We make solar modules and are adding a line that has floor space for one laminating machine.
We need a vacuum laminator that takes modules off the line, bonds them with heat and pressure, and cools them.

1. Volume: 40 machines a year, for us and our sister plants.
2. Modules: up to 2,300 x 1,300 mm and 35 kg, unframed. They arrive lengthwise, square to the machine, on belts 975 mm above the floor.
3. Output: at least 60 modules an hour.
4. Recipe: 6 minutes at 100 to 120 °C, then 6 minutes at 150 to 165 °C. Each stage starts under vacuum, then presses with up to 1 bar, applied in steps.
5. Vacuum: below 120 Pa within 2 minutes. We supply 70 L/s of pumping for each chamber, on ISO-K100 flanges.
6. Heat: we supply two hot-oil stations of 80 kW, giving 20 m³/h at 3 bar to each heated zone, on DN50 PN16 flanges. Temperature must stay within ±2 °C across a batch.
7. The surface under the glass must stay flat within 2 mm under full vacuum.
8. Outlet: modules below 80 °C. Our unloading lift takes them at any height from 1,000 to 3,000 mm.
9. Site: 37 m long, 4.4 m clear height, 80 t at most.
10. Transport: no section longer than 10 m.
11. Supplies: 380 V three-phase with neutral, compressed air at 0.6 MPa, chilled water at 12 °C.
12. Safety: any raised walkway needs 1,100 mm guardrails and 100 mm toe boards (ISO 14122-3). Closing parts must stop before a hand reaches them (ISO 13855).
13. Service: flexible parts that wear against the modules must be changeable without a crane.

The maker is a heavy steel fabrication and machining shop. At this volume there is no money or time for casting patterns, moulds or dedicated press tools.

## Design

**Two temperatures, so two chambers in a row**

One chamber could run both stages, but its hot plate weighs 6.8 t. Taking that up 50 K needs 6,800 kg x 0.48 kJ/kgK x 50 K = 163 MJ, or 34 minutes from a whole 80 kW station. So each plate stays at one temperature and the modules move.

Four modules of 1,300 fill 5,200 mm, so the working area is 5,600 x 2,400. A change of batch takes 8 s to open the lid, 32 s to move and 8 s to close, about 49 s with the locking pins. With 6 minutes of recipe, a row of two chambers delivers four modules about every 7 minutes, or 34 an hour. I need two rows.

**Stacked, not end to end**

The machine is 33.5 m long with the rows stacked. Four chambers in line add 12.8 m and miss the 37 m site. A third deck doesn't fit either: from the lid cylinders' bar to the raised rods a deck takes 1,321 mm, so a third pass line would lie at 3,692 mm, above the unloading lift's reach. The decks run at 1,050 and 2,850 mm. The 1,800 pitch leaves 479 mm of free height over the lower lid's raised rods.

Each press frame holds one chamber of each deck and is 6.4 m long, so it travels whole. The feed table is the longest frame at 9.8 m, with its belt slats.

**Holding 1.5 MN without a heavy frame**

Within the seal, the atmosphere acts on 5.83 x 2.60 m: 1.5 MN. It pushes lid and plate together, so the columns carry only weight and cylinder forces.

A plain plate that bends 2 mm over the 2.6 m width must be 119 mm thick. Four of those weigh 59 t and take the machine past 80 t. I use a 60 mm S235 plate on four S355 ribs, 7.8 t in all. The ribs deepen to 330 mm between the bearers. Their weakest section is at the locating pin's hole, where they are only 160 deep: 64 kN·m and, with 500 mm of plate as flange, about 130 MPa. I estimate 1.2 mm of bending.

The lid is a 20 mm skin under seven S355 tubes, 160 x 200 x 10. The inner five carry 80 kN·m each at mid-span, which gives 145 MPa with the skin as its flange.

**Even heat, and room to grow**

Oil crosses the plate six times, through six 30 mm bores at a time. The bores run across the plate, because 2.66 m is easier to gun-drill than 5.94 m. Pockets in the long edges turn the flow, and welded bars close them. A batch takes 140 kg x 0.8 kJ/kgK x 90 K in 480 s, or 21 kW, so 20 m³/h of oil cools by some 2 K from inlet to outlet.

At 165 °C the plate is about 10 mm longer. One pin locates it, and the ribs slide on mica strips. The pump pipe slides on a cylinder bar. The lid is guided at one end only, by bronze bushes with 3 mm of play each way across the machine; growth there needs at most 2.7 mm, with the lid as hot as the plate.

**Lifting and locking the lid**

Vacuum supplies the closing force, so the cylinders need only lift. The lid weighs about 4.5 t, or 45 kN. Four air cylinders of bore 200 give 75 kN at 0.6 MPa. Hydraulics would be smaller, but would need a power pack, while compressed air is on site.

Four 40 mm pins enter the raised lid's beams before anything moves beneath it. At 11 kN each, on a 49 mm lever, they see 87 MPa. The hollow noses that carry them stand out from the columns; on a 120 mm lever they see about 105 MPa.

**Pressing and sealing**

A 4 mm silicone membrane under the lid presses the modules. One valve opens the pump to the room below it and another to the room above; a regulator then admits air above in steps. The main valve's 30 mm stroke opens more area than its 100 mm bore.

The membrane's clamp frame is 70 x 30 flat bar: two sides and two bent ends, butt-welded, stress-relieved and then milled. Cut from plate, the ring would use less than a tenth of the sheet. The chamber cord stands 3 mm proud of its dovetail, a 21% squeeze.

**Moving a batch through**

Rollers can't run through a flat hot plate. A PTFE glass cloth 0.35 mm thick can, but a friction drive would let it creep from step to step. Two chains pull it by five stainless bars, one every 252 links. That is 6,400.8 mm, one chamber pitch, so the bars always stop outside the lids. A brush cleans the cloth on its return, and release cloths protect the membranes.

**Loading two levels**

Cross belts rise 40 mm between the line's belts and pass the module to the lift at 1,000 mm. The lift hangs from one mast. Guides on both sides would need a second, synchronised screw. The price is a load on the guide rollers: 200 kg hangs 1 m out from the screw, on rollers 330 mm apart, which puts about 3 kN on each. A 50 x 40 ball screw at 600 rpm gives 400 mm/s. Loading, rising, unloading and returning take about 28 s, against 60 s available.

Wide rubber belts gather the batch. The feed table is longer than one batch needs. After the presses, chilled air blows up through a mesh belt.

**Making and buying**

With no dedicated tooling, most frames are sawn and drilled S235 tube, welded and painted. Covers are laser-cut, folded DC01. Plates, lid skins and clamp frames are milled after welding and stress relief, so their seal faces stay true. Shafts are turned. Cylinders, gear motors, chains, bearings, membranes, cloths and electrical units are bought.

**Order of assembly**

1. Stand the columns. Push the lower cylinder bars through them, then add cross beams, valve manifold, bearers, insulation, plate, cylinders and lid.
2. Repeat for the upper deck.
3. Fit the front cheeks of the end bays, sling in the rolls, close with the far cheeks, and thread sheets and chains.
4. Align the feed table, then add lift, cage, line conveyor and cooling conveyor.
5. Finish with platforms, services and leak test.

**Check against the brief**

The model still lacks every change that the points below call for.

- Volume: met in method; nothing needs dedicated tooling.
- Modules: met. The frame's opening is 2,530 mm wide, and the lift is rated for 50 kg.
- Line height: met, belts at 973 mm.
- Output: met by calculation. Two decks with four modules every 8 minutes give 60 an hour. That cycle leaves 71 s for venting; 437 L through the vent valve's 25 mm bore takes about 10 s, without its silencer.
- Recipe: met in range; the pressure steps are to be tested.
- Vacuum: to be tested. 437 L / 70 L/s x ln(845) = 42 s before leaks and outgassing. The weak spot is each chamber's ends, where sheet and cloth pass under the seal.
- ±2 °C: to be tested.
- Oil and pump flanges: met. Oil flow at 3 bar: to be tested. The turning pockets are the narrowest place: 20 m³/h through 36 x 30 mm is 5 m/s. Heat: the batches of both decks draw 42 kW of the first station's 80; the losses have to be worked out.
- Flatness: to be tested; estimate 1.2 mm.
- Outlet below 80 °C: to be tested. 140 kg x 0.8 kJ/kgK x 85 K in 480 s is 20 kW; the cooler takes 15 and the room must take the rest. From both decks that is 10 kW: the buyer must be asked whether the hall can take it, or the coolers must grow.
- Unloading heights: met, 1,050 and 2,850 mm.
- Site: length and height met, 33.5 m and 3.92 m. Mass isn't shown: the estimate of 68 to 73 t without oil comes within a tenth of the 80 t limit, so it must be summed piece by piece before release.
- Transport: missed. The frames are 9.8 m long at most, but the eight chain guides are single 12 m angles and must be split between the presses.
- Supplies: met; the lid cylinders lift 1.7 times the lid's weight at 0.6 MPa.
- Guardrails: missed on the operator's side of the feed table, where the panels reach 807 mm and the toe board 45 mm. They must be raised. The long rails elsewhere reach 1,100 mm, with 100 mm toe boards, but the platforms' ends have no toe boards and the ladder openings no gates. The ends need 100 mm boards, and the openings self-closing gates. The end rails' two bars also leave 553 mm between them, where the standard allows 500; the lower bar must rise by 65 mm. Between each ladder and the table, 265 mm of the edge is open and needs a rail.
- Hand safety: missed at the lift. Its 265 mm high infeed slot has no light curtain, and a hand beside the line conveyor can reach the moving carriage. A light curtain that stops the hoist must stand before the slot, with fixed guards closing the space behind it at the sides, above and below; how far out has to be worked out from the hoist's stopping time, and may push the line conveyor outward, with another roller to carry the modules over the wider gap. At the lower lids, light curtains stand 393 mm away. A 0.15 s stop needs 2,000 mm/s x 0.15 s = 300 mm; the stopping time is to be tested. The curtains also stand 108 mm off the frame, so a hand can reach round their edges. This is missed too, until plates close the gap.
- Service: missed. Twelve bolts free the membrane, but the release cloth passes under its frame, so the cloth's bars must come out before the lid can rise off it. Drawn out sideways, they foul the columns by 2.5 mm; they must move inward. The two end bolts lie 1.3 m in and need a long wrench. On the upper deck the far bolts also lie behind a wall of about 180 kg, and there is no platform on that side. That wall must be divided into panels that two people can lift, and a railed platform must run behind both presses; the oil and pump pipes then have to be led clear of it and of the light curtain below. Each feed belt is a single piece of 199 kg, too heavy to carry up by hand: it must be divided into narrower belts, or get a winch that draws it in. How the 55 kg transport sheet comes off its bars is still to be worked out.

design.py (build123d, millimetres) builds the pieces and their assembly, and ends with product, the parts list, where each made piece names the folder of its shop programs. Part 1 of 10:

FILE: design.py
"""Double-deck,

x = 0 is the infeed face of the lift cage and modules travel toward -x; y = 0 is the centre line; the operator stands at -y.
A piece that both sides have is built as on the operator's side.
"""
import functools
import itertools
import math

from build123d import *


def mid(span):
    return (span[0] + span[1]) / 2


def size(span):
    return abs(span[1] - span[0])


def both(offset, centre=0):
    return (centre - offset, centre + offset)


# ---------------------------------------------------------------- main sizes
PASS_LINE = 1050
DECK_PITCH = 1800
DECKS = (0, DECK_PITCH)
HALF_WIDTH = 1600
MODULE_KG, BATCH = 50, 4  # rated load
TUBE, BRACE = 60, 40
INSIDE = HALF_WIDTH - TUBE
SIDE_Y = HALF_WIDTH - TUBE / 2
SILL = (120, 180)
BEAM = (885, 1035)
HEAD_RAIL = (1820, 1880)
UPPER_SILL = (1880, 2030)
RUN = 0.04  # play of a running fit, off the shaft
FLOAT = 6  # a long shaft is located at one bearing, and its shoulder stands so far off the other
PRESS, PLUG = 0.02, 0.08  # interference of a press fit, and of an insert in raw tube
SLING_HOLE, EYE_BOLT = 40, 24
G1, G1_PITCH, G_QUARTER, G_QUARTER_PITCH = 33.25, 2.309, 13.16, 1.337  # ISO 228
BEARINGS = {20: (90, 60, 11, 33, 10), 30: (117, 80, 13, 40, 10), 40: (144, 100, 15, 51, 12)}  # ISO 3228 oval flange units, by bore: bolt centres, housing, flange, height, bolt
CARTRIDGES = {30: (85, 27, 16, 22), 40: (100, 36, 19, 30)}  # ISO 3228 cartridge units, by bore: housing across and wide; the inner ring's reach outward and inward
KEYS = {12: (4, 4, 28), 20: (6, 6, 50), 30: (8, 7, 50), 40: (12, 8, 50)}  # DIN 6885: width, height, length
KEY_DEPTHS = {12: (2.5, 1.8), 20: (3.5, 2.8), 30: (4, 3.3), 40: (5, 3.3)}  # DIN 6885: t1 in the shaft, t2 in the hub
KEYSEATS = {d: (w - PRESS, KEY_DEPTHS[d][0], length) for d, (w, _, length) in KEYS.items()}  # P9
CIRCLIP, CIRCLIP_GROOVE, CIRCLIP_LAND = {30: (37, 1.5), 40: (46.5, 1.75)}, {30: (28.6, 1.6), 40: (37.5, 1.85)}, 5  # DIN 471, by the shaft
CHAIN_PITCH, CHAIN_ROLLER, CHAIN_PLATE, CHAIN_WIDTHS, TOOTH_WIDTH, TOOTH_TIP = 25.4, 15.88, 21, (17, 36.1), 16.2, 5  # ISO 606 16B-1; widths between the plates and over the pins
SHROUD_D, SHROUD_HALF = 137.6, 22  # ISO 606: the room for the side plates on a wheel of 20 teeth
GEARBOXES = {12: (20, 44, 60, 120, 50), 20: (45, 78, 110, 190, 90), 30: (70, 110, 150, 250, 150), 40: (100, 140, 190, 330, 200)}  # by bore: half size, width, motor across, motor long, torque arm
ARM_BOLTS, SHEET_ARM_BOLT = {12: 5, 20: 8, 30: 10, 40: 12}, 16
IDLER_COLLAR, TENSION = 1.2, 6  # the idler of a narrow belt is set so far each way

# feed table
BAY = 1680
STATIONS = [-2460 - BAY * k for k in range(6)]
TABLE_X = (STATIONS[-1] - TUBE / 2, STATIONS[0] + TUBE / 2)
BEAM_X = (-10990, -1875)
BAYS = [x - BAY / 2 for x in STATIONS[:-1]]
PAD_HEIGHT = 35
LEG_DEPTH, LEG_WALL = 40, 4
LEG_Y = INSIDE + LEG_DEPTH / 2
LOWER_OPENING = (SILL[1], BEAM[0])
UPPER_OPENING = (UPPER_SILL[1], BEAM[0] + DECK_PITCH)
TIE = 50
END_TIES = (115, 515, 785, 1910, 2290, 2555)
FEED_BELT_WIDTH, BELT_T = 2900, 3
FEED_ROLL_D, FEED_ROLL_WALL, FEED_ROLL_LENGTH, CROWN = 140, 10, 2940, (1.5, 700)  # the crown takes so much off the diameter, over that length at each end
FEED_ROLL_Z = PASS_LINE - BELT_T - FEED_ROLL_D / 2
HEAD_X, TAIL_X = -11760, -2050  # the head roll lies in the presses' entry bay
TAKE_UP_TRAVEL = {30: 100, 40: 150}  # by bore
TAKE_UP_COVER, TAKE_UP_COVER_X, TAKE_UP_COVER_Z, BEAM_HOLE, BEAM_HOLE_X = (420, 120, 25), -2095, 965, 25, -2200
TAIL_FRAME, TAIL_FRAME_T, TAIL_CARTRIDGE, TAIL_RECESS, TAIL_SCREW_X, TAIL_BOLT_RISE, JOURNAL_SLOT = (410, 84), 10, (72, 48), (56, 18), 194, 22, 42  # the take-up under that cover
RETURN_ROLLER, RETURN_AXLE, RETURN_ROLLER_X = 60, 15, STATIONS[3]
BEAM_WALL, STUD_HOLE = 10, 20
SLAT, SLAT_PITCH, SLAT_SHORT = (50, 25), 750, 185
COVER_T, COVER_BEND, COVER_GAP, COVER_LIFT, HOOK_INSET = 1.5, 3, 6, 8, 100
COVER_SINK = COVER_LIFT / 2 + 2  # a cover stands on its sill, so far below the middle of its opening
HOOK_SLOT = (20, 30, 4)
PULL, PULL_X, PULL_DROP = (110, 45), 580, 180
SENSOR_HOOD, SENSOR_HOOD_X = (210, 140, 120), -3780
HOOD_EAR, HOOD_SCREW, EDGE_SENSOR_OFFSET, EDGE_SENSOR_HEAD = 24, (6, 10), 40, 35

# lift cage
CAGE_X, CAGE_HALF, CAGE_Z, CAGE_POST = (-1870, 0), 1720, (130, 2800), 50
LIFT_X = mid(CAGE_X)
FRAME, FRAME_DEPTH = 40, 30
SIDE_OPENING, LOW_OPENING, HIGH_OPENING = (190, 2760), (190, 890), (1235, 2760)
OUTER_STILE, INNER_STILE = 865, 505
OUTER_SCREWS, INNER_SCREWS, LOW_SCREWS, HIGH_SCREWS = (255, 905, 2045, 2695), (955, 1825, 2475), (295, 785), (1355, 2640)
MESH_PITCH, MESH_WIRE = 50, 5
INNER_SLOT = (2500, 100)  # the modules pass to the lower deck here
PANEL_T, PANEL_SEAM, PANEL_SCREW_X = 2, 730, 453
GUARD_SCREW, GUARD_HOLE = (6, 8), 7
UPPER_PANEL_SCREWS, LOWER_PANEL_SCREWS = [930 + 537 * k for k in range(4)], (325, 592)
LIFT_CABINET, LIFT_CABINET_Z = (840, 530, 320), 458
SCREEN_BOX, SCREEN_BOX_X, SCREEN_BOX_Z = (380, 410, 160), -276, 1538
SCREEN_PLATE_Z = (1225, 1740)
LIFT_SCREEN, LIFT_SCREEN_Z, BUTTON_Z, BUTTON_PITCH = (208, 155), 1600, 1385, 66
CABINET_T, DOOR_DEPTH, LATCH, LATCH_INSET, VENT = 1.5, 18, (32, 115), 58, 180
GLAND_FROM_BACK, GLAND_FROM_FLOOR = 60, 55
KEEPER, LATCH_CAM, LATCH_SPINDLE, LATCH_TURN = (18, 20), (48, 18, 3), 10, 90
FAN_D = 116
LOOM_SLOT, LOOM_INSET, LOOM_TOP, LOOM_REACH = (8, 3, 1.5), 11, 100, 65  # the screen's wires twist between two ties along the hinge

# lift
LIFT_TRAVEL = (-50, DECK_PITCH)
MAST, MAST_WALL, MAST_Z = (100, 80), 6, (110, 2760)
MAST_X = both(465, LIFT_X)
MAST_Y = -CAGE_HALF + FRAME_DEPTH + MAST[1] / 2
MAST_TIE, GUIDE_Z, GUIDE_DEPTH, GUIDE_WALL = 60, (360, 2700), 40, 10
BASE_BEAM, BASE_FOOT_Y, MAST_BRACE_Y, MAST_BRACE_RISE = (150, 270), 860, -800, 30
BUFFER = 30
CHEEK_T, CHEEK_OFFSET, ROLLER_Z = 20, 360, (490, 820)
SIDE_PLAY = 0.5  # between each side roller and its channel's web
FORK, FORK_END, FORK_BRACE_Z, FORK_BRACE_RISE = 50, 840, 470, 16
HOIST_Y, HOIST_D, HOIST_LEAD, NUT_Z, NUT_D, NUT_FLANGE, NUT_BRACKET_T = -1475, 50, 40, 650, 85, 18, 20
MOTOR_BED_Z, BASE_TIE_Y = (330, 345), -1190
LIFT_BELTS, LIFT_BELT_WIDTH, LIFT_RAIL, LIFT_RAIL_WALL = (-800, -350, 350, 800), 32, (40, 140), 2
LIFT_PULLEY_D, LIFT_PULLEY_X, LIFT_SHAFT_D, NOSE_T, LIFT_PLATE_T = 124, both(810, LIFT_X), 40, 12, 15
SET_SCREW, FLAT, FLAT_LENGTH = (6, 12), 1, 16
CABLE_LOOP, LINK, TROUGH, TROUGH_T, CHAIN_BRACKET_Z, CHAIN_BRACKET_T, TIE_SLOT = 100, (24, 36), (250, 63), 3, (570, 690), 6, (12, 6, 3)
BARREL, PHOTOCELL_Y = 18, 100
NOSE_SCREWS = (-110, 40)  # behind the axle, above and below it

# line conveyor: belts along y, and cross belts that rise between them to feed the lift
LINE_X, LINE_HALF, LINE_TOP, LINE_BAR = 835, 1150, 860, 40
LINE_LEG_X, LINE_LEG_Z, LINE_LOW_BAR_Z = both(555, LINE_X), 100, 220
LINE_BELT_X, LINE_BELT_WIDTH, LINE_RAIL = both(443, LINE_X), 50, (60, 110)
LINE_PULLEY_D, LINE_AXLE_Y, LINE_PLATE_T = 104, 1090, 12
SPINE, STAND_Y, STAND_PLATE, STAND_BRACE_Z, STAND_BRACE_RISE = 80, 1000, (200, 240, 10), 640, 60
T_SLOT, SLOT_DEPTHS = (10.2, 20, 11), (3, 6, 10)  # slot 10 of the 40 series: mouth, room and floor across; depth of the lips, of the room's sides and of the floor
RAIL_WALL, RAIL_SLOT_FLOOR, RAIL_SLOT_PITCH, RAIL_BOLT_BACK = 3, 6, 50, (125, 175)
LINE_PLATE_BACK, LINE_TOE, LINE_CROSS_BAR_Z = 200, (12, 28, 38), 700  # toe: thick in front of the frame, high above it, low beneath its top
EYE_BRACKET, EYE_BRACKET_T, EYE_REACH = (75, 60, 48), 3, 45
PROFILE_SCREW, BRACE_SCREW_SHIFT = (8, 55), (14, 5)  # the brace's screws stand so far off the middle of its ends, to lie in its core
DUCT, LINE_PHOTOCELL_Y = (50, 40), -670
LINE_CABINET, LINE_CABINET_X, LINE_CABINET_Z = (660, 455, 110), 500, 335
LINE_CABINET_SCREWS = [(LINE_LEG_X[0], 520), (LINE_LEG_X[0], 160), (LINE_X - 50, LINE_LOW_BAR_Z + 20)]
TRANSFER_STROKE, TRANSFER_BELTS, TRANSFER_PULLEY_X = 40, (-780, -260, 260, 780), both(265, LINE_X)
TRANSFER_PULLEY_D, TRANSFER_CHANNEL, TRANSFER_T, TRANSFER_NOSE = 44, (45, 58), 5, 20
TRANSFER_HOLES = (6, 50, 10)  # count, pitch, size
BRIDGE_ROLLER_D = 40
MODULE_EDGE, MODULE_WIDTH = LINE_LEG_X[0] + BRIDGE_ROLLER_D, 1303  # modules of every width arrive with one edge on this line, 20 clear of the bridge roller

# consoles
CONSOLE_X, CONSOLE_Y = (-6790, -8640), -2620
CONSOLE_WIDTH, CONSOLE_DEPTH, CONSOLE_T = 320, 110, 2
CONSOLE_KNEE, CONSOLE_HEAD, CONSOLE_SLOPE = 790, 470, 55
CONSOLE_BASE, PLINTH = (500, 480, 30), (420, 160, 60)
CONSOLE_SCREEN = (250, 240)
DOOR_SWING = 100

# inside the cabinets
MOUNTING_PLATE, MOUNTING_PLATE_T, MOUNTING_PLATE_Z = (740, 380, 15), 2, 510
DIN_RAIL, LIFT_RAILS_Z, LINE_RAIL_Z, RAIL_TO_DUCT = 620, (390, 630), 345, 120
CABINET_DUCT, DUCT_SLOT, DUCT_PITCH = (50, 80), 15, 20
TERMINALS, SCREW_HEIGHT = (210, 60, 48), 40
BOARD, BOARD_HEIGHT = (88, 72, 1.6), 20
BOARD_NETS = ("+24V", "0V", "SAFE", "RELEASE", "BRAKE", "READY", "READY_A", "READY_B")

# presses
CHAMBER_PITCH = 6400
PRESS_X = -18700
PRESSES = both(CHAMBER_PITCH / 2, PRESS_X)[::-1]
COLUMN, COLUMN_WALL, COLUMN_Z, COLUMN_PITCH = (160, 120), 8, (110, 3220), 2080
COLUMNS = [COLUMN_PITCH * k for k in (-1.5, -0.5, 0.5, 1.5)]
BETWEEN_COLUMNS = INSIDE - COLUMN[1]
CROSS_BEAM, BEARER, BEARER_WEB, BEARER_FLANGE, BEARER_Y, INSULATION = (120, 160), 160, 8, 13, 750, 30
WORKING_AREA = (5600, 2400)
PLATE, EDGE_BAR_T = (WORKING_AREA[0] + 340, WORKING_AREA[1] + 260, 60), 12
PLATE_RIB, RIB_BELLY, PLATE_RIBS, PLATE_RIB_PITCH = (50, 160), 170, 4, 1200
OIL_BORE, OIL_PITCH, OIL_PASSES, BORES_A_PASS, OIL_DEPTH, OIL_POCKET = 30, 160, 6, 6, 32, (36, 30)
OIL_BAR, OIL_PORT_Y, VACUUM_PORT_Y = 3, 1295, -1240
SENSOR_X, SENSOR_Y, SENSOR_WELL = (-2560, 1920), -500, (6.5, 50)
BLANKET_T, STRIP_WIDTH, RIB_TONGUE, PLATE_PIN, PLATE_PIN_OFFSET = 50, 140, 15, (20, 90), 40
AIR_GROOVE, CROSS_GROOVE, PORT_SLOT, PORT_SLOTS, PLATE_RAMP = (16, 8), 8, (60, 6, 10), (7, 11), (25, 10)
LID, LID_T, CHAMBER_HEIGHT, MEMBRANE_T = (WORKING_AREA[0] + 300, WORKING_AREA[1] + 270), 20, 30, 4
LID_CORNER, FRAME_BEND, FRAME_EDGE = 40, 140, 5
CLAMP_FRAME, CLOTH_RELIEF, CHAMBER_CORD, MEMBRANE_CORD = 70, 1, 14, 6
LID_LEDGE, LID_BEAM, LID_RIB_WIDTH, LID_RIBS = 35, (120, 200), 160, 7
MEMBRANE_BOLT, MEMBRANE_BOLT_INSET, SIDE_BOLTS, SIDE_BOLT_PITCH = (10, 45), 15, 5, 1380
LID_STROKE, SPARE_STROKE, CYLINDER_X, CYLINDER_Y, CYLINDER_BORE = 200, 10, 2500, 1470, 200
CYLINDER_BAR, CYLINDER_BAR_T, CLEVIS_Z = (255, 405), 40, 370
CLEVIS_PIN, CLEVIS_GAP, CLEVIS_WIDTH = 35, 43, 122  # ISO 15552 AB6, bore 200
YOKE, YOKE_WAIST, YOKE_T, ROD_HOLE, BUSH_D = 300, 160, 30, 39, 65
PILLAR_D, PILLAR_FLAT, PILLAR_OFFSET, PILLAR_TOP = 50, 5, 100, 1600
LOCK_D, LOCK_STROKE, LOCK_CASE, LOCK_THREAD, LOCK_NOSE, LOCK_EYE = 40, 80, 70, (60, 2), 195, (70, 50, 20)
PORT_Z, GALLERY_Z, PORT_Y, SEAT_Z, UPPER_VALVE_X, VALVE_STROKE = 460, 580, 1660, 530, 90, 30
CHEST = ((-100, 190), (-90, 90), (390, 650))
HOUSING_TOP, HOUSING_T, HOUSING_GAP, PANE_T, PANE_LAP = 3920, 2, 4, 4, 25
BACK_T, BACK_BEND = 3, 10  # the long panels of the pipe side
GUARD_WINDOWS = [((225, 675), (3110, 3760)), ((845, 1480), (3555, 3760)), ((845, 1480), (3110, 3460))]  # x from the guard's middle, and z
HOUSING_SCREW_Z = COLUMN_Z[1] - 15

# air and wiring of the presses
TRAY, TRAY_T, TRAY_Y, LANE, LANES = (200, 55), 2, -940, 13, 12
PASSAGE_Z, BEAM_SLOT_Y = 720, 1150  # lines cross bearers and columns at this height, and leave the cross beams here
WEB_SLOT, BEAM_SLOT, COLUMN_SLOT = (200, 70, 30), (80, 200, 25), (60, 70, 20)
BRIDGE_SLOT, BRIDGE_DROP = (50, 10, 4), 48  # so far under a column's slot, it leaves a bridge to lash the lines to
UNIT_X, UNIT_BOLTS, UNIT_DEPTH, UNIT_FOOT = 1720, 360, 100, 8  # valve terminals, air units and junction boxes hang on the cylinder bars
CURTAIN, CURTAIN_X, CURTAIN_STAND_OFF = (36, 40, 870), 3150, 100
STOP_STATION, BAY_STOP_Z = (72, 72, 56), 800
COVER_SCREW, COVER_SHOULDER, PRESS_COVER_GAP, PIPE_SLOT = (6, 70), 8, 10, 180
PIPE_TIE_Y, PIPE_TIE_STEP = -340, 14  # lines to the valve chest lie on the vacuum pipe here, so many degrees apart
POWER_Z, GROMMET, GROMMET_X = 660, 60, PRESS_X - CHAMBER_PITCH - 860

# transport sheet
SHEET_WIDTH, SHEET_T, SHEET_ROLL_D, SHEET_TEETH = WORKING_AREA[1] + 60, 0.35, 160, 20
SHEET_PANELS, PANEL_LINKS = 5, 252  # a pull bar on every 252nd link
CHAIN_LINKS, PULL_PITCH = SHEET_PANELS * PANEL_LINKS, PANEL_LINKS * CHAIN_PITCH  # one step of the sheet: the chamber pitch, to the nearest link
TOP_ROLL, TAKE_UP_ROLL, ROLL_DROP = 250, 980, 648  # beyond the press frames; the top rolls stand so near that one pitch loads and clears a whole batch
CHAIN_Y, WHEEL_BORE, WHEEL_SPIGOT = 1385, 50, (SHEET_ROLL_D - 12.4, 20)
PULL_BAR, PULL_BAR_WALL, PULL_BAR_END, CHAIN_LUG = (40, 20), 2, CHAIN_Y - 20, (34, 42, 3.2)
END_BAY, EXIT_BAY, END_CHEEK_T, END_CHEEK_Z, END_PANEL_T = 1270, 1960, 15, (100, 1045), 2
CHEEK_Y, CARTRIDGE_Y = INSIDE - END_CHEEK_T, INSIDE - 12
END_GUARD_T, ENTRY_SLOT, EXIT_SLOT = 3, (820, 1080), (895, 1080)
APRON, APRON_FLANGES, APRON_T = (200, 390), (35, 90), 4
CHAIN_GUIDE, CHAIN_GUIDE_LENGTH = (40, 4), 12000
BRUSH_D, BRUSH_SET_BACK, BRUSH_PRESS, BRUSH_TRAY = 160, 350, 6, (440, 90)
SENSOR_STUD, SENSOR_DROP = (8, 10), 34
BATCH_SENSOR_Z = PASS_LINE + 4
GAUGE_X, GAUGE_TOP, GAUGE_PITCH, AIR_GAUGE_Z, GAUGE_D = (-11750, -11460), 1650, 140, 975, 100

# cooling conveyor
COOLING_X, COOLING_DRUM_D, COOLING_DRUM_LENGTH, COOLING_AXLE = (-31840, -25840), 136, 2620, 30
AXLE_FLATS, JACK_BOLT, JACK_REACH = 25, (10, 80), 40
COOLER_X = mid(COOLING_X)
COOLER_POSTS, COOLER_SLAT_Y, COOLER_STOP_X = both(1600, COOLER_X), 650, COOLING_X[0] + 200
COOLER_RAIL, COOLER_RAIL_Y, COOLER_TIES = (10, 120), 1320, range(1450, -2601, -670)
COOLER_POST_Y = COOLER_RAIL_Y + COOLER_RAIL[0] + TUBE / 2
COOLER_TIE_Z, AIR_COOLER = 460, (3300, 1400, 200)

# platforms, railings and ladders
PLATFORM_EDGE = 2650
ARM = 50
JOIST = (50, 30)
JOIST_Z = UPPER_SILL[0] + ARM
FLOOR_Z = JOIST_Z + JOIST[1]
FLOOR_T, TOE, TOE_BEND = 3, 48, 10
GUARD_RAIL, KNEE_RAIL, TOE_BOARD = 1100, 585, 100  # above the floor, ISO 14122-3
PLATFORM_START = STATIONS[1] + ARM / 2
PLATFORM_LENGTH = 4 * BAY + ARM
BRACE_Z, BRACE_RISE = 1420, 32
RAIL_POST, RAIL_POST_Z = 40, (UPPER_SILL[0], 2790)
RAIL_Y = PLATFORM_EDGE + RAIL_POST / 2
RAIL_BAR, LONG_RAIL, RAIL_Z = 20, 30, (2022, 2760)
BARS, BAR_PITCH = 9, 195
CLIP_Z, CLIP_HEIGHT = (2130, 2670), 30
CLIP_BACK, CLIP_JAW, CLIP_RELIEF, CLIP_PLAY, CLIP_BOLT, CLIP_HOLE = 5, 9, 5, 0.8, (8, 160), 9
LADDER_Y, LADDER_SLOPE, STRINGER, STRINGER_WALL = (1880, 2630), 69, 30, 2.5
RUNGS, RUNG_PITCH, FIRST_RUNG, RUNG_D = 7, 243, 255, 25
HANDRAIL, HANDRAIL_OFFSET, HANDRAIL_TOP = 25, 285, 2800
HANDRAIL_STRUTS = [720 + 445 * k for k in range(4)]  # along the stringer

# ---------------------------------------------------------------- materials and finishes
S235, S355, DC01, C45, ALLOY, STAINLESS = "mild steel S235", "structural steel S355", "steel DC01", "steel C45", "aluminium 6061-T6", "stainless steel 304"
CREAM, WHITE, YELLOW, GREY, BLUE = "#e4e0d0 paint", "#ecedee paint", "#f2a018 paint", "#6d7278 paint", "#27407a paint"
BRIGHT, ZINC, BLACK = "steel", "zinc steel", "black plastic"

# ---------------------------------------------------------------- places
X, Y, Z = Vector(1, 0, 0), Vector(0, 1, 0), Vector(0, 0, 1)
ACROSS = (Plane.YZ, Plane.ZX, Plane.XY)
PIECES = {}


def many(value):
    return value if isinstance(value, (list, tuple)) else (value,)


def row(count, pitch, centre=0):
    return [centre + (k - (count - 1) / 2) * pitch for k in range(count)]


def decks(z):
    return [level + height for level in DECKS for height in many(z)]


def grid(xs, ys, zs, way=Z, across=None):
    """A place at each x, y, z, with the piece's z along way and its x along across."""
    across = across or (Y if way.X else X)
    return [Location(Plane((x, y, z), across, way)) for z in many(zs) for y in many(ys) for x in many(xs)]


def sides(xs, y, zs):
    """On the operator's side, and turned half round on the far side."""
    return grid(xs, -y, zs) + grid(xs, y, zs, across=-X)


def facing(xs, y, zs):
    """On both sides, with the piece's z toward the centre line (away from it if y is negative)."""
    return grid(xs, -y, zs, Y) + grid(xs, y, zs, -Y)


def aimed(start, heading, rise):
    """The piece's x climbs from start along a level heading, at rise degrees."""
    cos, sin = math.cos(math.radians(rise)), math.sin(math.radians(rise))
    return Location(Plane(start, heading * cos + Z * sin, Z * cos - heading * sin))


def on(bases, places):
    return [base * place for base in bases for place in places]


def listed(places, body, card):
    def enter(make):
        folder = make.__name__.removeprefix("make_")
        name, make = folder.replace("_", " ").capitalize(), functools.cache(make)
        PIECES[name] = dict(make=make, places=places, body=body, card=card if "bought" in card else {"folder": folder, **card})
        return make
    return enter


def made(material, finish, places, body="frame", **card):
    """Enters a made piece in the parts list, with the places of its copies and the body that carries them."""
    return listed(places, body, dict(material=material, finish=finish, **card))


def bought(what, places, body="frame", **card):
    return listed(places, body, dict(bought=what, **card))


def thread(d, pitch, start, end, male=True):
    return {"male": male, "d": d, "pitch": pitch, "from": list(start), "to": list(end)}


def deck(at):
    return "upper" if at.Z > HEAD_RAIL[0] else "lower"


# ---------------------------------------------------------------- features: each adds to, or cuts from, the open BuildPart
def block(xs, ys, zs, mode=Mode.ADD):
    with Locations((mid(xs), mid(ys), mid(zs))):
        Box(size(xs), size(ys), size(zs), mode=mode)


def notch(xs, ys, zs):
    block(xs, ys, zs, Mode.SUBTRACT)


def rods(d, length, places=(Location(),), mode=Mode.ADD):
    with Locations(*places):
        Cylinder(d / 2, length, align=(Align.CENTER, Align.CENTER, Align.MIN), mode=mode)


def holes(d, depth, places=(Location(),)):
    rods(d, depth, places, Mode.SUBTRACT)


def pads(w, h, r, depth, places=(Location(),), mode=Mode.ADD):
    with BuildSketch(*(Plane(place) for place in places)) as outline:
        RectangleRounded(w, h, r) if 2 * r < min(w, h) else SlotOverall(w, h)
    extrude(outline.sketch, depth, mode=mode)


def pockets(w, h, r, depth, places=(Location(),)):
    pads(w, h, r, depth, places, Mode.SUBTRACT)


def prism(plane, corners, depth, mode=Mode.ADD):
    with BuildSketch(plane) as outline:
        Polygon(*corners, align=None)
    extrude(outline.sketch, depth, dir=plane.z_dir, mode=mode)


def hexagon(flats, z0, z1, mode=Mode.ADD):
    with BuildSketch(Plane.XY.offset(z0)) as outline:
        RegularPolygon(flats / 2, 6, major_radius=False)
    extrude(outline.sketch, z1 - z0, mode=mode)


def turned(profile, mode=Mode.ADD):
    """A closed profile of (diameter, z), revolved about z."""
    with BuildSketch(Plane.XZ) as half:
        Polygon(*((d / 2, z) for d, z in profile), align=None)
    revolve(half.sketch, Axis.Z, mode=mode)


def shaft(start, steps, lead=1):
    """Steps of (diameter, z at its end) from z = start, with a lead-in at both ends."""
    profile, z = [(0, start), (steps[0][0] - 2 * lead, start)], start + lead
    for d, end in steps:
        profile, z = profile + [(d, z), (d, end)], end
    turned(profile[:-1] + [(d, z - lead), (d - 2 * lead, z), (0, z)])


def tube(sx, sy, sz, wall):
    """A hollow section about its middle, lying along its longest size."""
    sizes = (sx, sy, sz)
    axis = sizes.index(max(sizes))
    w, h = sizes[(axis + 1) % 3], sizes[(axis + 2) % 3]
    with BuildSketch(ACROSS[axis].offset(-sizes[axis] / 2)) as section:
        RectangleRounded(w, h, wall)
        Rectangle(w - 2 * wall, h - 2 * wall, mode=Mode.SUBTRACT)
    extrude(section.sketch, sizes[axis])


def mitres(length, side, start, end):
    """Cuts a section that lies along x to its length from 0, with its ends so many degrees off square."""
    a, b = (side * math.tan(math.radians(angle)) for angle in (start, end))
    prism(Plane.XZ.offset(-side), [(-a, -side), (length - b, -side), (length + b, side), (a, side)], 2 * side, Mode.INTERSECT)


def mitred(length, side, wall, start, end):
    tube(2 * length + 4 * side, side, side, wall)
    mitres(length, side, start, end)


def bent(points, d, wall, radius, square=False):
    """Tube through the points, bent at each corner."""
    with BuildLine() as path:
        FilletPolyline(*points, radius=radius)
    with BuildSketch(Plane(points[0], z_dir=Vector(points[1]) - Vector(points[0]))) as section:
        if square:
            RectangleRounded(d, d, wall)
            Rectangle(d - 2 * wall, d - 2 * wall, mode=Mode.SUBTRACT)
        else:
            Circle(d / 2)
            Circle(d / 2 - wall, mode=Mode.SUBTRACT)
    sweep(section.sketch, path.line)


def folded(plane, points, t, width, r=None):
    """Sheet whose one face follows the points and whose metal lies to their left, with bends of radius r (or t), width about the plane."""
    face, r = [Vector(point) for point in points], r or t
    ways = [(b - a).normalized() for a, b in zip(face, face[1:])]
    turns = list(zip(ways[:1] + ways, ways + ways[-1:]))
    back = [point + Z.cross(a + b) * (t / (1 + a.dot(b))) for point, (a, b) in zip(face, turns)]
    with BuildSketch(plane.offset(-width / 2)) as section:
        Polygon(*face, *back[::-1], align=None)
        for front, rear, (a, b) in list(zip(face, back, turns))[1:-1]:
            for corner, radius in zip((front, rear), (r + t, r) if a.cross(b).Z > 0 else (r, r + t)):
                fillet(section.vertices().sort_by_distance(corner)[0], radius)
    extrude(section.sketch, width, dir=plane.z_dir)


def pan(w, h, depth, t, r=None):
    """A face w x h on y = 0 with four flanges folded toward +y; the corners close to 0.25."""
    outer = (r or t) + t
    folded_channel(Plane.XY, w, depth, t, h - 2 * outer, r)
    folded_channel(Plane.ZY, h, depth, t, w - 2 * outer, r)
    for x in both((w - t) / 2):
        block(both(t / 2, x), (outer + 0.5, depth), both(h / 2 - t - 0.25))
    for z in both((h - t) / 2):
        block(both(w / 2), (outer + 0.5, depth), both(t / 2, z))


def folded_channel(plane, width, depth, t, length, r=None):
    folded(plane, [(-width / 2, depth), (-width / 2, 0), (width / 2, 0), (width / 2, depth)], t, length, r)


def loop(long, radius, t, width):
    """A band about z = 0, t thick, round two wheels of that radius whose centres span long in x."""
    with BuildSketch(Plane.XY.offset(-width / 2)) as outline:
        SlotCenterToCenter(long, 2 * (radius + t))
        SlotCenterToCenter(long, 2 * radius, mode=Mode.SUBTRACT)
    extrude(outline.sketch, width)


def band(wheels, t, width):
    """A band about z = 0, t thick, counter-clockwise round wheels (x, y, radius); one of negative radius presses on it from outside."""
    def outward(a, b):
        step = Vector(b[:2]) - Vector(a[:2])
        return step.normalized().rotate(Axis.Z, -math.degrees(math.acos((a[2] - b[2]) / step.length)))

    leaving = [outward(a, b) for a, b in zip(wheels, wheels[1:] + wheels[:1])]
    with BuildSketch(Plane.XY.offset(-width / 2)) as outline:
        for grow, mode in ((t, Mode.ADD), (0, Mode.SUBTRACT)):
            wraps = [[Vector(x, y) + way * (r + grow) for way in (a, (a + b).normalized(), b)] for (x, y, r), a, b in zip(wheels, leaving[-1:] + leaving, leaving)]
            with BuildLine() as rim:
                for wrap, following in zip(wraps, wraps[1:] + wraps[:1]):
                    ThreePointArc(*wrap)
                    Line(wrap[2], following[0])
            make_face(rim.edges(), mode=mode)
    extrude(outline.sketch, width, dir=Z)


def pitch_radius(teeth):
    return CHAIN_PITCH / 2 / math.sin(math.pi / teeth)


def chain(centres, teeth):
    """A roller chain, counter-clockwise round the centres: two bands of side plates and pin ends, and rollers that sit in the wheels' gaps."""
    radius, inner = pitch_radius(teeth), CHAIN_WIDTHS[0]
    band([(x, y, radius - CHAIN_PLATE / 2) for x, y in centres], CHAIN_PLATE, CHAIN_WIDTHS[1])
    wheels = [Vector(x, y, -inner / 2) for x, y in centres]
    holes(2 * (radius + CHAIN_ROLLER), inner, map(Pos, wheels))
    gaps = [X.rotate(Axis.Z, 360 * k / teeth) * radius for k in range(teeth)]
    rods(CHAIN_ROLLER, inner, [Pos(wheel + gap) for wheel in wheels for gap in gaps if all(gap.dot(other - wheel) < 1 for other in wheels)])


def tooth_gap():
    """The roller's seat radius, and the two ends of a flank from the roller's middle."""
    seat = 0.505 * CHAIN_ROLLER
    angle, reach = math.radians(30), TOOTH_TIP + 1
    return seat, (-seat * math.sin(angle), seat * math.cos(angle)), (reach, seat / math.cos(angle) + reach * math.tan(angle))


def sprocket(teeth):
    """Teeth about z = 0, with a shoulder under the side plates on each hand."""
    radius, (seat, *flank) = pitch_radius(teeth), tooth_gap()
    with BuildSketch(Plane.XY.offset(-TOOTH_WIDTH / 2)) as wheel:
        Circle(round(radius) + TOOTH_TIP)
        with PolarLocations(radius, teeth):
            Circle(seat, mode=Mode.SUBTRACT)
            Polygon(*flank[::-1], *((x, -y) for x, y in flank), align=None, mode=Mode.SUBTRACT)
    extrude(wheel.sketch, TOOTH_WIDTH)
    rods(SHROUD_D, SHROUD_HALF + TOOTH_WIDTH, grid(0, 0, -TOOTH_WIDTH))


def barbs(hole, t, width, way=1):
    """Two spring catches on a panel unit that goes in along z (way -1: against it). They bear on the sheet's face at z = t; its hole spans hole in y."""
    for side in (-1, 1):
        prism(Plane.YZ.offset(-width / 2), [(side * (hole / 2 - 1.5), t), (side * (hole / 2 + 0.5), t), (side * (hole / 2 - 1.5), t + 7 * way)], width)


def keyseat(d, z):
    w, depth, length = KEYSEATS[d]
    pockets(length, w, w / 2, 2 * depth, grid(d / 2 - depth, 0, z, X, Z))


def key_z(bore, steps):
    """The key lies in the middle of the gearbox that ends flush with the shaft."""
    return steps[1][-1][1] - GEARBOXES[bore][1] / 2


def keyway(d, zs):
    notch((0, d / 2 + KEY_DEPTHS[d][1]), both(KEYS[d][0] / 2), zs)


# ---------------------------------------------------------------- families of pieces
def plain_tube(sx, sy, sz, wall):
    with BuildPart() as part:
        tube(sx, sy, sz, wall)
    return part.part


def round_tube(d, wall, length):
    with BuildPart() as part:
        Cylinder(d / 2, length)
        Cylinder(d / 2 - wall, length, mode=Mode.SUBTRACT)
    return part.part


def hex_bolt(d, length):
    flats, head = {5: (8, 3.5), 6: (10, 4), 8: (13, 5.3), 10: (16, 6.4), 12: (18, 7.5), 16: (24, 10)}[d]
    with BuildPart() as part:
        hexagon(flats, 0, head)
        rods(d, length, grid(0, 0, -length))
    return part.part


def lock_nut(d):
    flats, body, height = {8: (13, 6.8, 9.2), 12: (18, 10.8, 14.4), 36: (55, 31, 41.8)}[d]
    with BuildPart() as part:
        hexagon(flats, 0, body)
        turned([(0, body), (0.94 * flats, body), (0.8 * flats, height), (0, height)])
        holes(d, height)
    return part.part


def button_screw(d, length):
    with BuildPart() as part:
        turned([(0, -length), (d, -length), (d, 0), (1.75 * d, 0), (1.75 * d, 0.1 * d), (1.4 * d, 0.36 * d), (0.75 * d, 0.55 * d), (0, 0.55 * d)])
        hexagon(0.6 * d, 0.2 * d, d, Mode.SUBTRACT)
    return part.part


def cap_screw(d, length):
    head, socket = {6: (10, 5), 8: (13, 6)}[d]
    with BuildPart() as part:
        shaft(-length, [(d, 0), (head, d)], 0.5)
        hexagon(socket, d / 2, d, Mode.SUBTRACT)
    return part.part


def key(d):
    w, h, length = KEYS[d]
    with BuildPart() as part:
        pads(length, w, w / 2, h, grid(d / 2 - KEY_DEPTHS[d][0], 0, 0, X, Z))
    return part.part


def with_circlip_groove(start, steps):
    (d, end), (groove, width) = steps[-1], CIRCLIP_GROOVE[round(steps[-1][0])]
    return start, [*steps, (groove, end + width), (d, end + width + CIRCLIP_LAND)]


def circlip(seat):
    (d, t), bore = CIRCLIP[seat], CIRCLIP_GROOVE[seat][0]
    with BuildPart() as part:
        rods(d, t)
        rods(8, t, grid(d / 2, both(6), 0))
        holes(2.5, t, grid(d / 2, both(6), 0))
        holes(bore, t)
        notch((0, d), both(2.5), (0, t))
    return part.part


def levelling_foot(base, stud, top, insert=None):
    """A swivel base and its stud; insert: sizes in x and y, wall, and height of the end of the tube that it plugs."""
    with BuildPart() as part:
        turned([(0, 0), (base, 0), (base, 6), (0.45 * base, 20), (stud, 22), (stud, top), (0, top)])
        hexagon(1.3 * stud, 24, 34)
        if insert:
            sx, sy, wall, z = insert
            pads(sx, sy, wall, 6, grid(0, 0, z - 6))
            block(both(sx / 2 - wall + PLUG / 2), both(sy / 2 - wall + PLUG / 2), (z, z + 30))
            hexagon(1.5 * stud, z - 6 - 0.6 * stud, z - 6)
    return part.part


def flange_unit(bore):
    return f"oval flange bearing unit ISO 3228, bore {bore}, holes {BEARINGS[bore][0]} apart"


def flange_bearing(bore):
    centres, housing, flange, height, bolt = BEARINGS[bore]
    ear, reach = 1.25 * bolt, centres / 2
    sin = (housing / 2 - ear) / reach
    cos = math.sqrt(1 - sin * sin)
    quarter = [(reach + ear * sin, ear * cos), (housing / 2 * sin, housing / 2 * cos)]
    half = quarter + [(-x, y) for x, y in quarter[::-1]]
    with BuildPart() as part:
        prism(Plane.XY, half + [(-x, -y) for x, y in half], flange)
        rods(2 * ear, flange, grid(both(reach), 0, 0))
        turned([(0, 0), (housing, 0), (housing, flange + 2), (housing - 8, 0.75 * height), (1.4 * bore, 0.75 * height), (1.4 * bore, height), (0, height)])
        holes(bore, height)
        holes(bolt + 1.5, flange, grid(both(reach), 0, 0))
    return part.part


def cartridge_unit(bore):
    return f"self-aligning cartridge ball bearing unit ISO 3228, bore {bore}, outside {CARTRIDGES[bore][0]}"


def cartridge_bearing(bore):
    """About the middle of its housing; the collar with its set screws points along +z."""
    d, width, back, collar = CARTRIDGES[bore]
    with BuildPart() as part:
        shaft(-width / 2, [(d, width / 2)], 2)
        rods(1.4 * bore, back + collar, grid(0, 0, -back))
        holes(bore, back + collar, grid(0, 0, -back))
    return part.part


def cartridge_seat(bore):
    return CARTRIDGES[bore][0] - 2.5 * PRESS


def cartridge_span(bore):
    """From the centre line, in the cheeks of an end bay: the shoulder that lies against the bearing, and the end of its journal."""
    return CARTRIDGE_Y - CARTRIDGES[bore][3] - 0.1, CARTRIDGE_Y + CARTRIDGES[bore][2]


def take_up_holes(bore):
    reach = BEARINGS[bore][1] / 2 + TAKE_UP_TRAVEL[bore]
    return (-reach - 60, reach + 14)


def take_up_bearing(bore):
    """A bearing that a screw pushes along +x in its frame. With a new belt or chain, all of its travel lies ahead."""
    (_, housing, flange, height, bolt), (behind, ahead) = BEARINGS[bore], take_up_holes(bore)
    with BuildPart() as part:
        block((behind - 18, ahead + 18), both(housing / 2 + 4), (0, flange))
        rods(housing, 0.75 * height)
        rods(1.4 * bore, height)
        block(both(10, -housing / 2 - 15), both(20), (flange, flange + 21))
        rods(16, -behind - 60, grid(behind + 30, 0, flange + 9, X))
        holes(bore, height)
        holes(bolt + 1.5, flange, grid((behind, ahead), 0, 0))
    return part.part


def take_up_bolts(bore, places):
    return on(places, grid(take_up_holes(bore), 0, BEARINGS[bore][2]))


def bearing_bolts(bore, places):
    return on(places, grid(both(BEARINGS[bore][0] / 2), 0, BEARINGS[bore][2]))


def motor(plane, d, length):
    """Flange, stator, fan cowl and terminal box of a motor along the plane's x."""
    with BuildSketch(plane) as half:
        Polygon((0, 0), (0, 0.3 * d), (20, 0.3 * d), (20, d / 2), (32, d / 2), (32, 0.46 * d), (0.7 * length, 0.46 * d), (0.7 * length, d / 2), (length - 10, d / 2), (length, d / 2 - 10), (length, 0), align=None)
    revolve(half.sketch, Axis(plane.origin, plane.x_dir))
    pads(d / 2, d / 2, 6, 0.35 * d, [plane.location * Pos(40 + d / 4, 0, 0.35 * d)])
    rods(d / 5, 6, on(motor_sockets(plane, d), grid(0, 0, -6)))


def motor_sockets(plane, d):
    """For power, and for encoder, brake or thermal switch, on the lid of the terminal box."""
    return on([plane.location], grid(both(d / 8, 40 + d / 4), 0, 0.7 * d + 6))


def motor_plane(bore, way, box=Z):
    half, _, d, _, _ = GEARBOXES[bore]
    return Plane(way * (half - 1) + Z.cross(way) * (half / 2) + Z * (0.55 * d), way, box)


def arm_thickness(bolt):
    return 12 if bolt == SHEET_ARM_BOLT else 6


def arm_boss(bolt, length):
    """A long boss has a wide foot, so that its bolt keeps it from rocking."""
    return bolt * (5 if length > TUBE else 2.5)


def gearmotor(bore, boss, way=X, box=Z, bolt=None):
    """A shaft-mounted right-angle gear motor from z = 0 outward. The motor points along way, its terminal box along box; the torque arm lies along -x and its boss reaches back."""
    half, width, d, length, arm = GEARBOXES[bore]
    bolt = bolt or ARM_BOLTS[bore]
    with BuildPart() as part:
        pads(2 * half, 2 * half, 0.3 * half, width)
        motor(motor_plane(bore, way, box), d, length)
        pads(arm, 3 * bolt, 1.5 * bolt, arm_thickness(bolt), grid(-arm / 2 - 1.5 * bolt, 0, 0))
        rods(arm_boss(bolt, boss), boss, grid(-arm, 0, -boss))
        holes(bolt + 1, boss + arm_thickness(bolt), grid(-arm, 0, -boss))
        holes(1.5 * bore, width)
        holes(1.5 * bore + 8, 4, grid(0, 0, (0, width - 4)))
    return part.part


def gearmotor_output(bore):
    width, d = GEARBOXES[bore][1], 1.5 * bore - RUN
    with BuildPart() as part:
        turned([(bore, 0), (d + 7, 0), (d + 7, 3.9), (d, 3.9), (d, width - 3.9), (d + 7, width - 3.9), (d + 7, width), (bore, width)])
        keyway(bore, (0, width))
    return part.part


def arm_bolts(bore, places, bolt=None):
    return on(places, grid(-GEARBOXES[bore][4], 0, arm_thickness(bolt)))


def output_keys(bore, places):
    return on(places, grid(0, 0, GEARBOXES[bore][1] / 2))


# ---------------------------------------------------------------- feed table
def hook_spots(y, zs):
    """Slots in a wall that faces -y, for the hooks of the covers on both hands."""
    return grid(0, y, [z + HOOK_SLOT[1] / 2 - COVER_SINK for z in zs], Y)


def hook_heights(opening):
    return both(size(opening) / 2 - HOOK_INSET)


def hung_pan(width, opening, depth, wall):
    """A cover that stands on its deep bottom flange; its side flanges end in hooks that drop over a wall."""
    height = size(opening) - 2 * COVER_SINK
    pan(width, height, depth, COVER_T, COVER_BEND)
    for z in both((height - COVER_T) / 2):
        block(both(width / 2 - TUBE), (depth - 1, TUBE), both(COVER_T / 2, z))
    for x, z in itertools.product(both((width - COVER_T) / 2), hook_heights(opening)):
        behind = depth + wall + 0.3
        prism(Plane.YZ.offset(x - COVER_T / 2), [(depth, z), (behind, z), (behind + 1, z - COVER_LIFT + 1), (behind + 8, z - COVER_LIFT + 1), (behind + 8, z + 16), (depth, z + 16)], COVER_T)


def side_cover(pitch, opening, depth, wall, gap=COVER_GAP):
    with BuildPart() as part:
        hung_pan(pitch - gap, opening, depth, wall)
        pockets(PULL[0] - 10, PULL[1] - 10, 5, COVER_T, grid(both(PULL_X), 0, size(opening) / 2 + COVER_SINK - PULL_DROP, Y))
    return part.part


RETURN_ROLLER_Z = FEED_ROLL_Z - (FEED_ROLL_D + RETURN_ROLLER) / 2 - BELT_T


def axle_notch(opening):
    """In the top of a leg's inner wall, for a return roller"""
    return 2 * (BEAM[0] - RETURN_ROLLER_Z) + RETURN_AXLE, RETURN_AXLE + 0.4, RETURN_AXLE / 2, LEG_WALL + 1, grid(0, LEG_DEPTH / 2, size(opening) / 2, -Y, Z)


def leg(opening):
    with BuildPart() as part:
        tube(TUBE, LEG_DEPTH, size(opening), LEG_WALL)
        pockets(*HOOK_SLOT, LEG_WALL, hook_spots(-LEG_DEPTH / 2, hook_heights(opening)))
        pockets(*axle_notch(opening))
    return part.part


TAIL_SCREWS = both(TAIL_SCREW_X, TAKE_UP_COVER_X - TAIL_X)  # from the tail roll's axis


def tail_slots(inward):
    """In a beam: the window for the take-up's bearing in the outer wall, and the journal's slot in the inner one, open to the end."""
    x, z, d, travel = TAIL_X - mid(BEAM_X), FEED_ROLL_Z - mid(BEAM), TAIL_CARTRIDGE[0] + 2, TAKE_UP_TRAVEL[30]
    reach = BEAM_X[1] - TAIL_X + JOURNAL_SLOT
    return [(d + travel, d, d / 2, BEAM_WALL + 1, grid(x + travel / 2, -inward.Y * TUBE / 2, z, inward)),
            (reach + JOURNAL_SLOT, JOURNAL_SLOT, JOURNAL_SLOT / 2, BEAM_WALL + 1, grid(x + reach / 2, inward.Y * TUBE / 2, z, -inward))]


def table_beam(inward):
    """The side beam of a belt: the take-up is bolted to its outer wall, where it is set while the belt runs."""
    tube(size(BEAM_X), TUBE, size(BEAM), BEAM_WALL)
    for slot in tail_slots(inward):
        pockets(*slot)
    holes(BEARINGS[30][4], TUBE / 2, grid([TAIL_X - mid(BEAM_X) + x for x in TAIL_SCREWS], 0, FEED_ROLL_Z - mid(BEAM) + inward.Y * TAIL_BOLT_RISE, -inward))
    holes(BEAM_HOLE, BEAM_WALL, grid(BEAM_HOLE_X - mid(BEAM_X), 0, size(BEAM) / 2, -Z))


def feed_journal(shoulder, end):
    """Start and steps: a plug for the roll's tube, a collar, the bearing seat."""
    return FEED_ROLL_LENGTH / 2 - 30, [(FEED_ROLL_D - 2 * FEED_ROLL_WALL - 0.4, FEED_ROLL_LENGTH / 2), (40, shoulder), (30 - RUN, end)]


def feed_roll(at):
    return f"{deck(at)} feed {'belt' if at.X < mid(TABLE_X) else 'tail'}"


HEAD_BEARINGS = facing(HEAD_X, CARTRIDGE_Y, decks(FEED_ROLL_Z))
TAKE_UPS = facing(TAIL_X, -HALF_WIDTH, decks(FEED_ROLL_Z))
FEED_MOTOR_Y = HALF_WIDTH + 9
FEED_MOTORS = grid(HEAD_X, FEED_MOTOR_Y, decks(FEED_ROLL_Z), Y, -X)
ROLL_JOURNAL = feed_journal(HALF_WIDTH - TAIL_CARTRIDGE[1] - FLOAT, HALF_WIDTH - TAIL_RECESS[1])
LOCATING_JOURNAL = feed_journal(HALF_WIDTH - TAIL_CARTRIDGE[1] - 0.2, HALF_WIDTH - TAIL_RECESS[1] + 0.2)
HEAD_JOURNAL = feed_journal(cartridge_span(30)[0] - FLOAT, cartridge_span(30)[1])
DRIVE_JOURNAL = feed_journal(cartridge_span(30)[0], FEED_MOTOR_Y + GEARBOXES[30][1])
EDGE_SENSOR_X, EDGE_CABLE_X = both(-EDGE_SENSOR_OFFSET, SENSOR_HOOD_X)
HOOD_SCREWS, HOOD_Z = both(SENSOR_HOOD[0] / 2 + HOOD_EAR - 10), mid(BEAM) + DECK_PITCH
PAD_FOOT = "levelling foot M16 x 140, base 80, with lock nut and weld-on pad"


def pad_foot(beam_z):
    """Its nut is run up against its pad, which lies under that beam."""
    with BuildPart() as part:
        add(levelling_foot(80, 16, 160))
        hexagon(24, beam_z - PAD_HEIGHT - 13, beam_z - PAD_HEIGHT)
        block(both(TUBE / 2), both(TUBE / 2), (beam_z - PAD_HEIGHT, beam_z))
    return part.part


@bought(PAD_FOOT, grid(STATIONS, both(SIDE_Y), 0), material=S235, finish=ZINC, grams=1560)
def make_table_foot():
    return pad_foot(SILL[0])


@made(S235, CREAM, grid(mid(TABLE_X), both(SIDE_Y), mid(SILL)))
def make_table_sill():
    with BuildPart() as part:
        tube(size(TABLE_X), TUBE, size(SILL), 3)
        holes(STUD_HOLE, 10, grid(row(len(STATIONS), BAY), 0, -size(SILL) / 2))
    return part.part


@made(S235, CREAM, sides(STATIONS, LEG_Y, mid(LOWER_OPENING)))
def make_lower_leg():
    return leg(LOWER_OPENING)


@made(S235, CREAM, sides(STATIONS, LEG_Y, mid(UPPER_OPENING)))
def make_upper_leg():
    return leg(UPPER_OPENING)


@made(S235, CREAM, grid(mid(BEAM_X), -SIDE_Y, mid(BEAM)))
def make_front_beam():
    with BuildPart() as part:
        table_beam(Y)
    return part.part


@made(S235, CREAM, grid(mid(BEAM_X), -SIDE_Y, HOOD_Z))
def make_upper_front_beam():
    """It also carries the belt's edge sensor and its hood."""
    with BuildPart() as part:
        table_beam(Y)
        holes(BARREL, TUBE / 2, grid(EDGE_SENSOR_X - mid(BEAM_X), 0, 0, -Y))
        holes(BEAM_HOLE, TUBE / 2, grid(EDGE_SENSOR_X - mid(BEAM_X), 0, 0, Y))
        holes(BEAM_HOLE, TUBE, grid(EDGE_CABLE_X - mid(BEAM_X), -TUBE / 2, 0, Y))
        holes(HOOD_SCREW[0], TUBE / 2, grid([SENSOR_HOOD_X - mid(BEAM_X) + x for x in HOOD_SCREWS], 0, 0, -Y))
    return part.part


@made(S235, CREAM, grid(mid(BEAM_X), SIDE_Y, decks(mid(BEAM))))
def make_rear_beam():
    with BuildPart() as part:
        table_beam(-Y)
    return part.part


@made(S235, CREAM, grid(STATIONS, both(SIDE_Y), mid((BEAM[1], HEAD_RAIL[0]))))
def make_deck_post():
    return plain_tube(TUBE, TUBE, HEAD_RAIL[0] - BEAM[1], 4)


@made(S235, CREAM, grid(mid(TABLE_X), both(SIDE_Y), mid(HEAD_RAIL)))
def make_head_rail():
    return plain_tube(size(TABLE_X), TUBE, size(HEAD_RAIL), 3)


@made(S235, CREAM, grid(mid(TABLE_X), both(SIDE_Y), mid(UPPER_SILL)))
def make_upper_sill():
    return plain_tube(size(TABLE_X), TUBE, size(UPPER_SILL), 4)


BED_TIE_Z = PASS_LINE - BELT_T - SLAT[1] - TIE / 2


@made(S235, CREAM, grid(STATIONS[::2], 0, mid(HEAD_RAIL)) + grid([*STATIONS[:-1], BEAM_X[0] + TIE], 0, decks(BED_TIE_Z)) + grid(STATIONS[0], 0, END_TIES))
def make_cross_tie():
    return plain_tube(TIE, 2 * INSIDE, TIE, 3)

@made(S235, GREY, grid(mid((HEAD_X, TAIL_X)), row(4, SLAT_PITCH), decks(PASS_LINE - BELT_T - SLAT[1] / 2)))
def make_belt_slat():
    return plain_tube(TAIL_X - HEAD_X - SLAT_SHORT, *SLAT, 2)


CROWNED = [(FEED_ROLL_D - less, side * (FEED_ROLL_LENGTH / 2 - back)) for side, less, back in ((-1, CROWN[0], 0), (-1, 0, CROWN[1]), (1, 0, CROWN[1]), (1, CROWN[0], 0))]


@made(S235, BRIGHT, grid((HEAD_X, TAIL_X), 0, decks(FEED_ROLL_Z), Y), feed_roll)
def make_feed_roll():
    """Its crown keeps the belt in the middle."""
    with BuildPart() as part:
        turned(CROWNED + [(FEED_ROLL_D - 2 * FEED_ROLL_WALL, z) for z in both(-FEED_ROLL_LENGTH / 2)])
    return part.part


@made(S355, BRIGHT, grid(TAIL_X, 0, decks(FEED_ROLL_Z), -Y), feed_roll)
def make_roll_journal():
    with BuildPart() as part:
        shaft(*ROLL_JOURNAL)
    return part.part


@made(S355, BRIGHT, grid(TAIL_X, 0, decks(FEED_ROLL_Z), Y), feed_roll)
def make_locating_journal():
    """Its shoulder and a circlip hold the tail roll at the far bearing"""
    with BuildPart() as part:
        shaft(*with_circlip_groove(*LOCATING_JOURNAL))
    return part.part


@bought("circlip DIN 471, 30 x 1.5", grid(TAIL_X, LOCATING_JOURNAL[1][-1][1], decks(FEED_ROLL_Z), Y), feed_roll, material="spring steel", finish="blackened steel", grams=3, flexible=True)
def make_tail_circlip():
    return circlip(30)


@made(S355, BRIGHT, grid(HEAD_X, 0, decks(FEED_ROLL_Z), -Y), feed_roll)
def make_head_journal():
    with BuildPart() as part:
        shaft(*HEAD_JOURNAL)
    return part.part


@made(S355, BRIGHT, grid(HEAD_X, 0, decks(FEED_ROLL_Z), Y, -X), feed_roll)
def make_drive_journal():
    with BuildPart() as part:
        shaft(*DRIVE_JOURNAL)
        keyseat(30, key_z(30, DRIVE_JOURNAL))
    return part.part


@bought(cartridge_unit(30), HEAD_BEARINGS, finish=BLUE, grams=800)
def make_head_bearing():
    return cartridge_bearing(30)


COVER_POST_Y, COVER_POST = TAKE_UP_COVER_Z - FEED_ROLL_Z, TAKE_UP_COVER[2] - COVER_T


@bought("flat take-up frame with slide, screw M12 and sunk ball bearing SB206, bore 30, 100 travel", TAKE_UPS, finish=BLUE, grams=3900,
        threads=[thread(HOOD_SCREW[0], 1, (x, COVER_POST_Y, COVER_POST), (x, COVER_POST_Y, TAIL_FRAME_T), male=False) for x in TAIL_SCREWS])
def make_tail_bearing():
    """Its screw pushes the slide along +x, to stretch the belt and make it run true; a lock nut keeps the setting. Two posts carry the cover."""
    (d, depth), t, travel, top = TAIL_CARTRIDGE, TAIL_FRAME_T, TAKE_UP_TRAVEL[30], COVER_POST - 1.5
    with BuildPart() as part:
        pads(*TAIL_FRAME, 6, t, grid(mid(TAIL_SCREWS), 0, 0))
        pockets(d + travel - 8, d - 8, d, t, grid(travel / 2, 0, 0))
        pads(d + 12, TAIL_FRAME[1], 4, top - t, grid(0, 0, t))
        rods(d, depth + t, grid(0, 0, -depth))
        block(both(10, -d + 12), both(20), (t, top))
        block(both(3, -d - 1), both(9), (t, top))
        rods(12, travel + 50, grid(-d / 2, 0, top - 7, -X))
        block(both(7, -d / 2 - travel - 57), both(4), both(4, top - 7))
        holes(30, depth, grid(0, 0, -depth))
        holes(TAIL_RECESS[0], TAIL_RECESS[1] + top, grid(0, 0, -TAIL_RECESS[1]))
        rods(14, COVER_POST, grid(TAIL_SCREWS, COVER_POST_Y, 0))
        holes(HOOD_SCREW[0], COVER_POST, grid(TAIL_SCREWS, COVER_POST_Y, t))
        holes(BEARINGS[30][4] + 1.5, t, grid(TAIL_SCREWS, TAIL_BOLT_RISE, 0))
    return part.part


@bought("ISO4017 M10x25", on(TAKE_UPS, grid(TAIL_SCREWS, TAIL_BOLT_RISE, TAIL_FRAME_T)))
def make_table_bolt():
    return hex_bolt(10, 25)


@bought("ISO4017 M10x90", arm_bolts(30, FEED_MOTORS))
def make_feed_arm_bolt():
    return hex_bolt(10, 90)


RETURN_IDLER, RETURN_IDLERS = "conveyor return roller 60 x 2940, axle 15", grid(RETURN_ROLLER_X, 0, decks(RETURN_ROLLER_Z), Y)


@bought(RETURN_IDLER, RETURN_IDLERS, lambda at: f"{deck(at)} return roller", finish=ZINC, grams=12500)
def make_return_roller():
    return roller_shell(RETURN_ROLLER, FEED_ROLL_LENGTH, RETURN_AXLE)
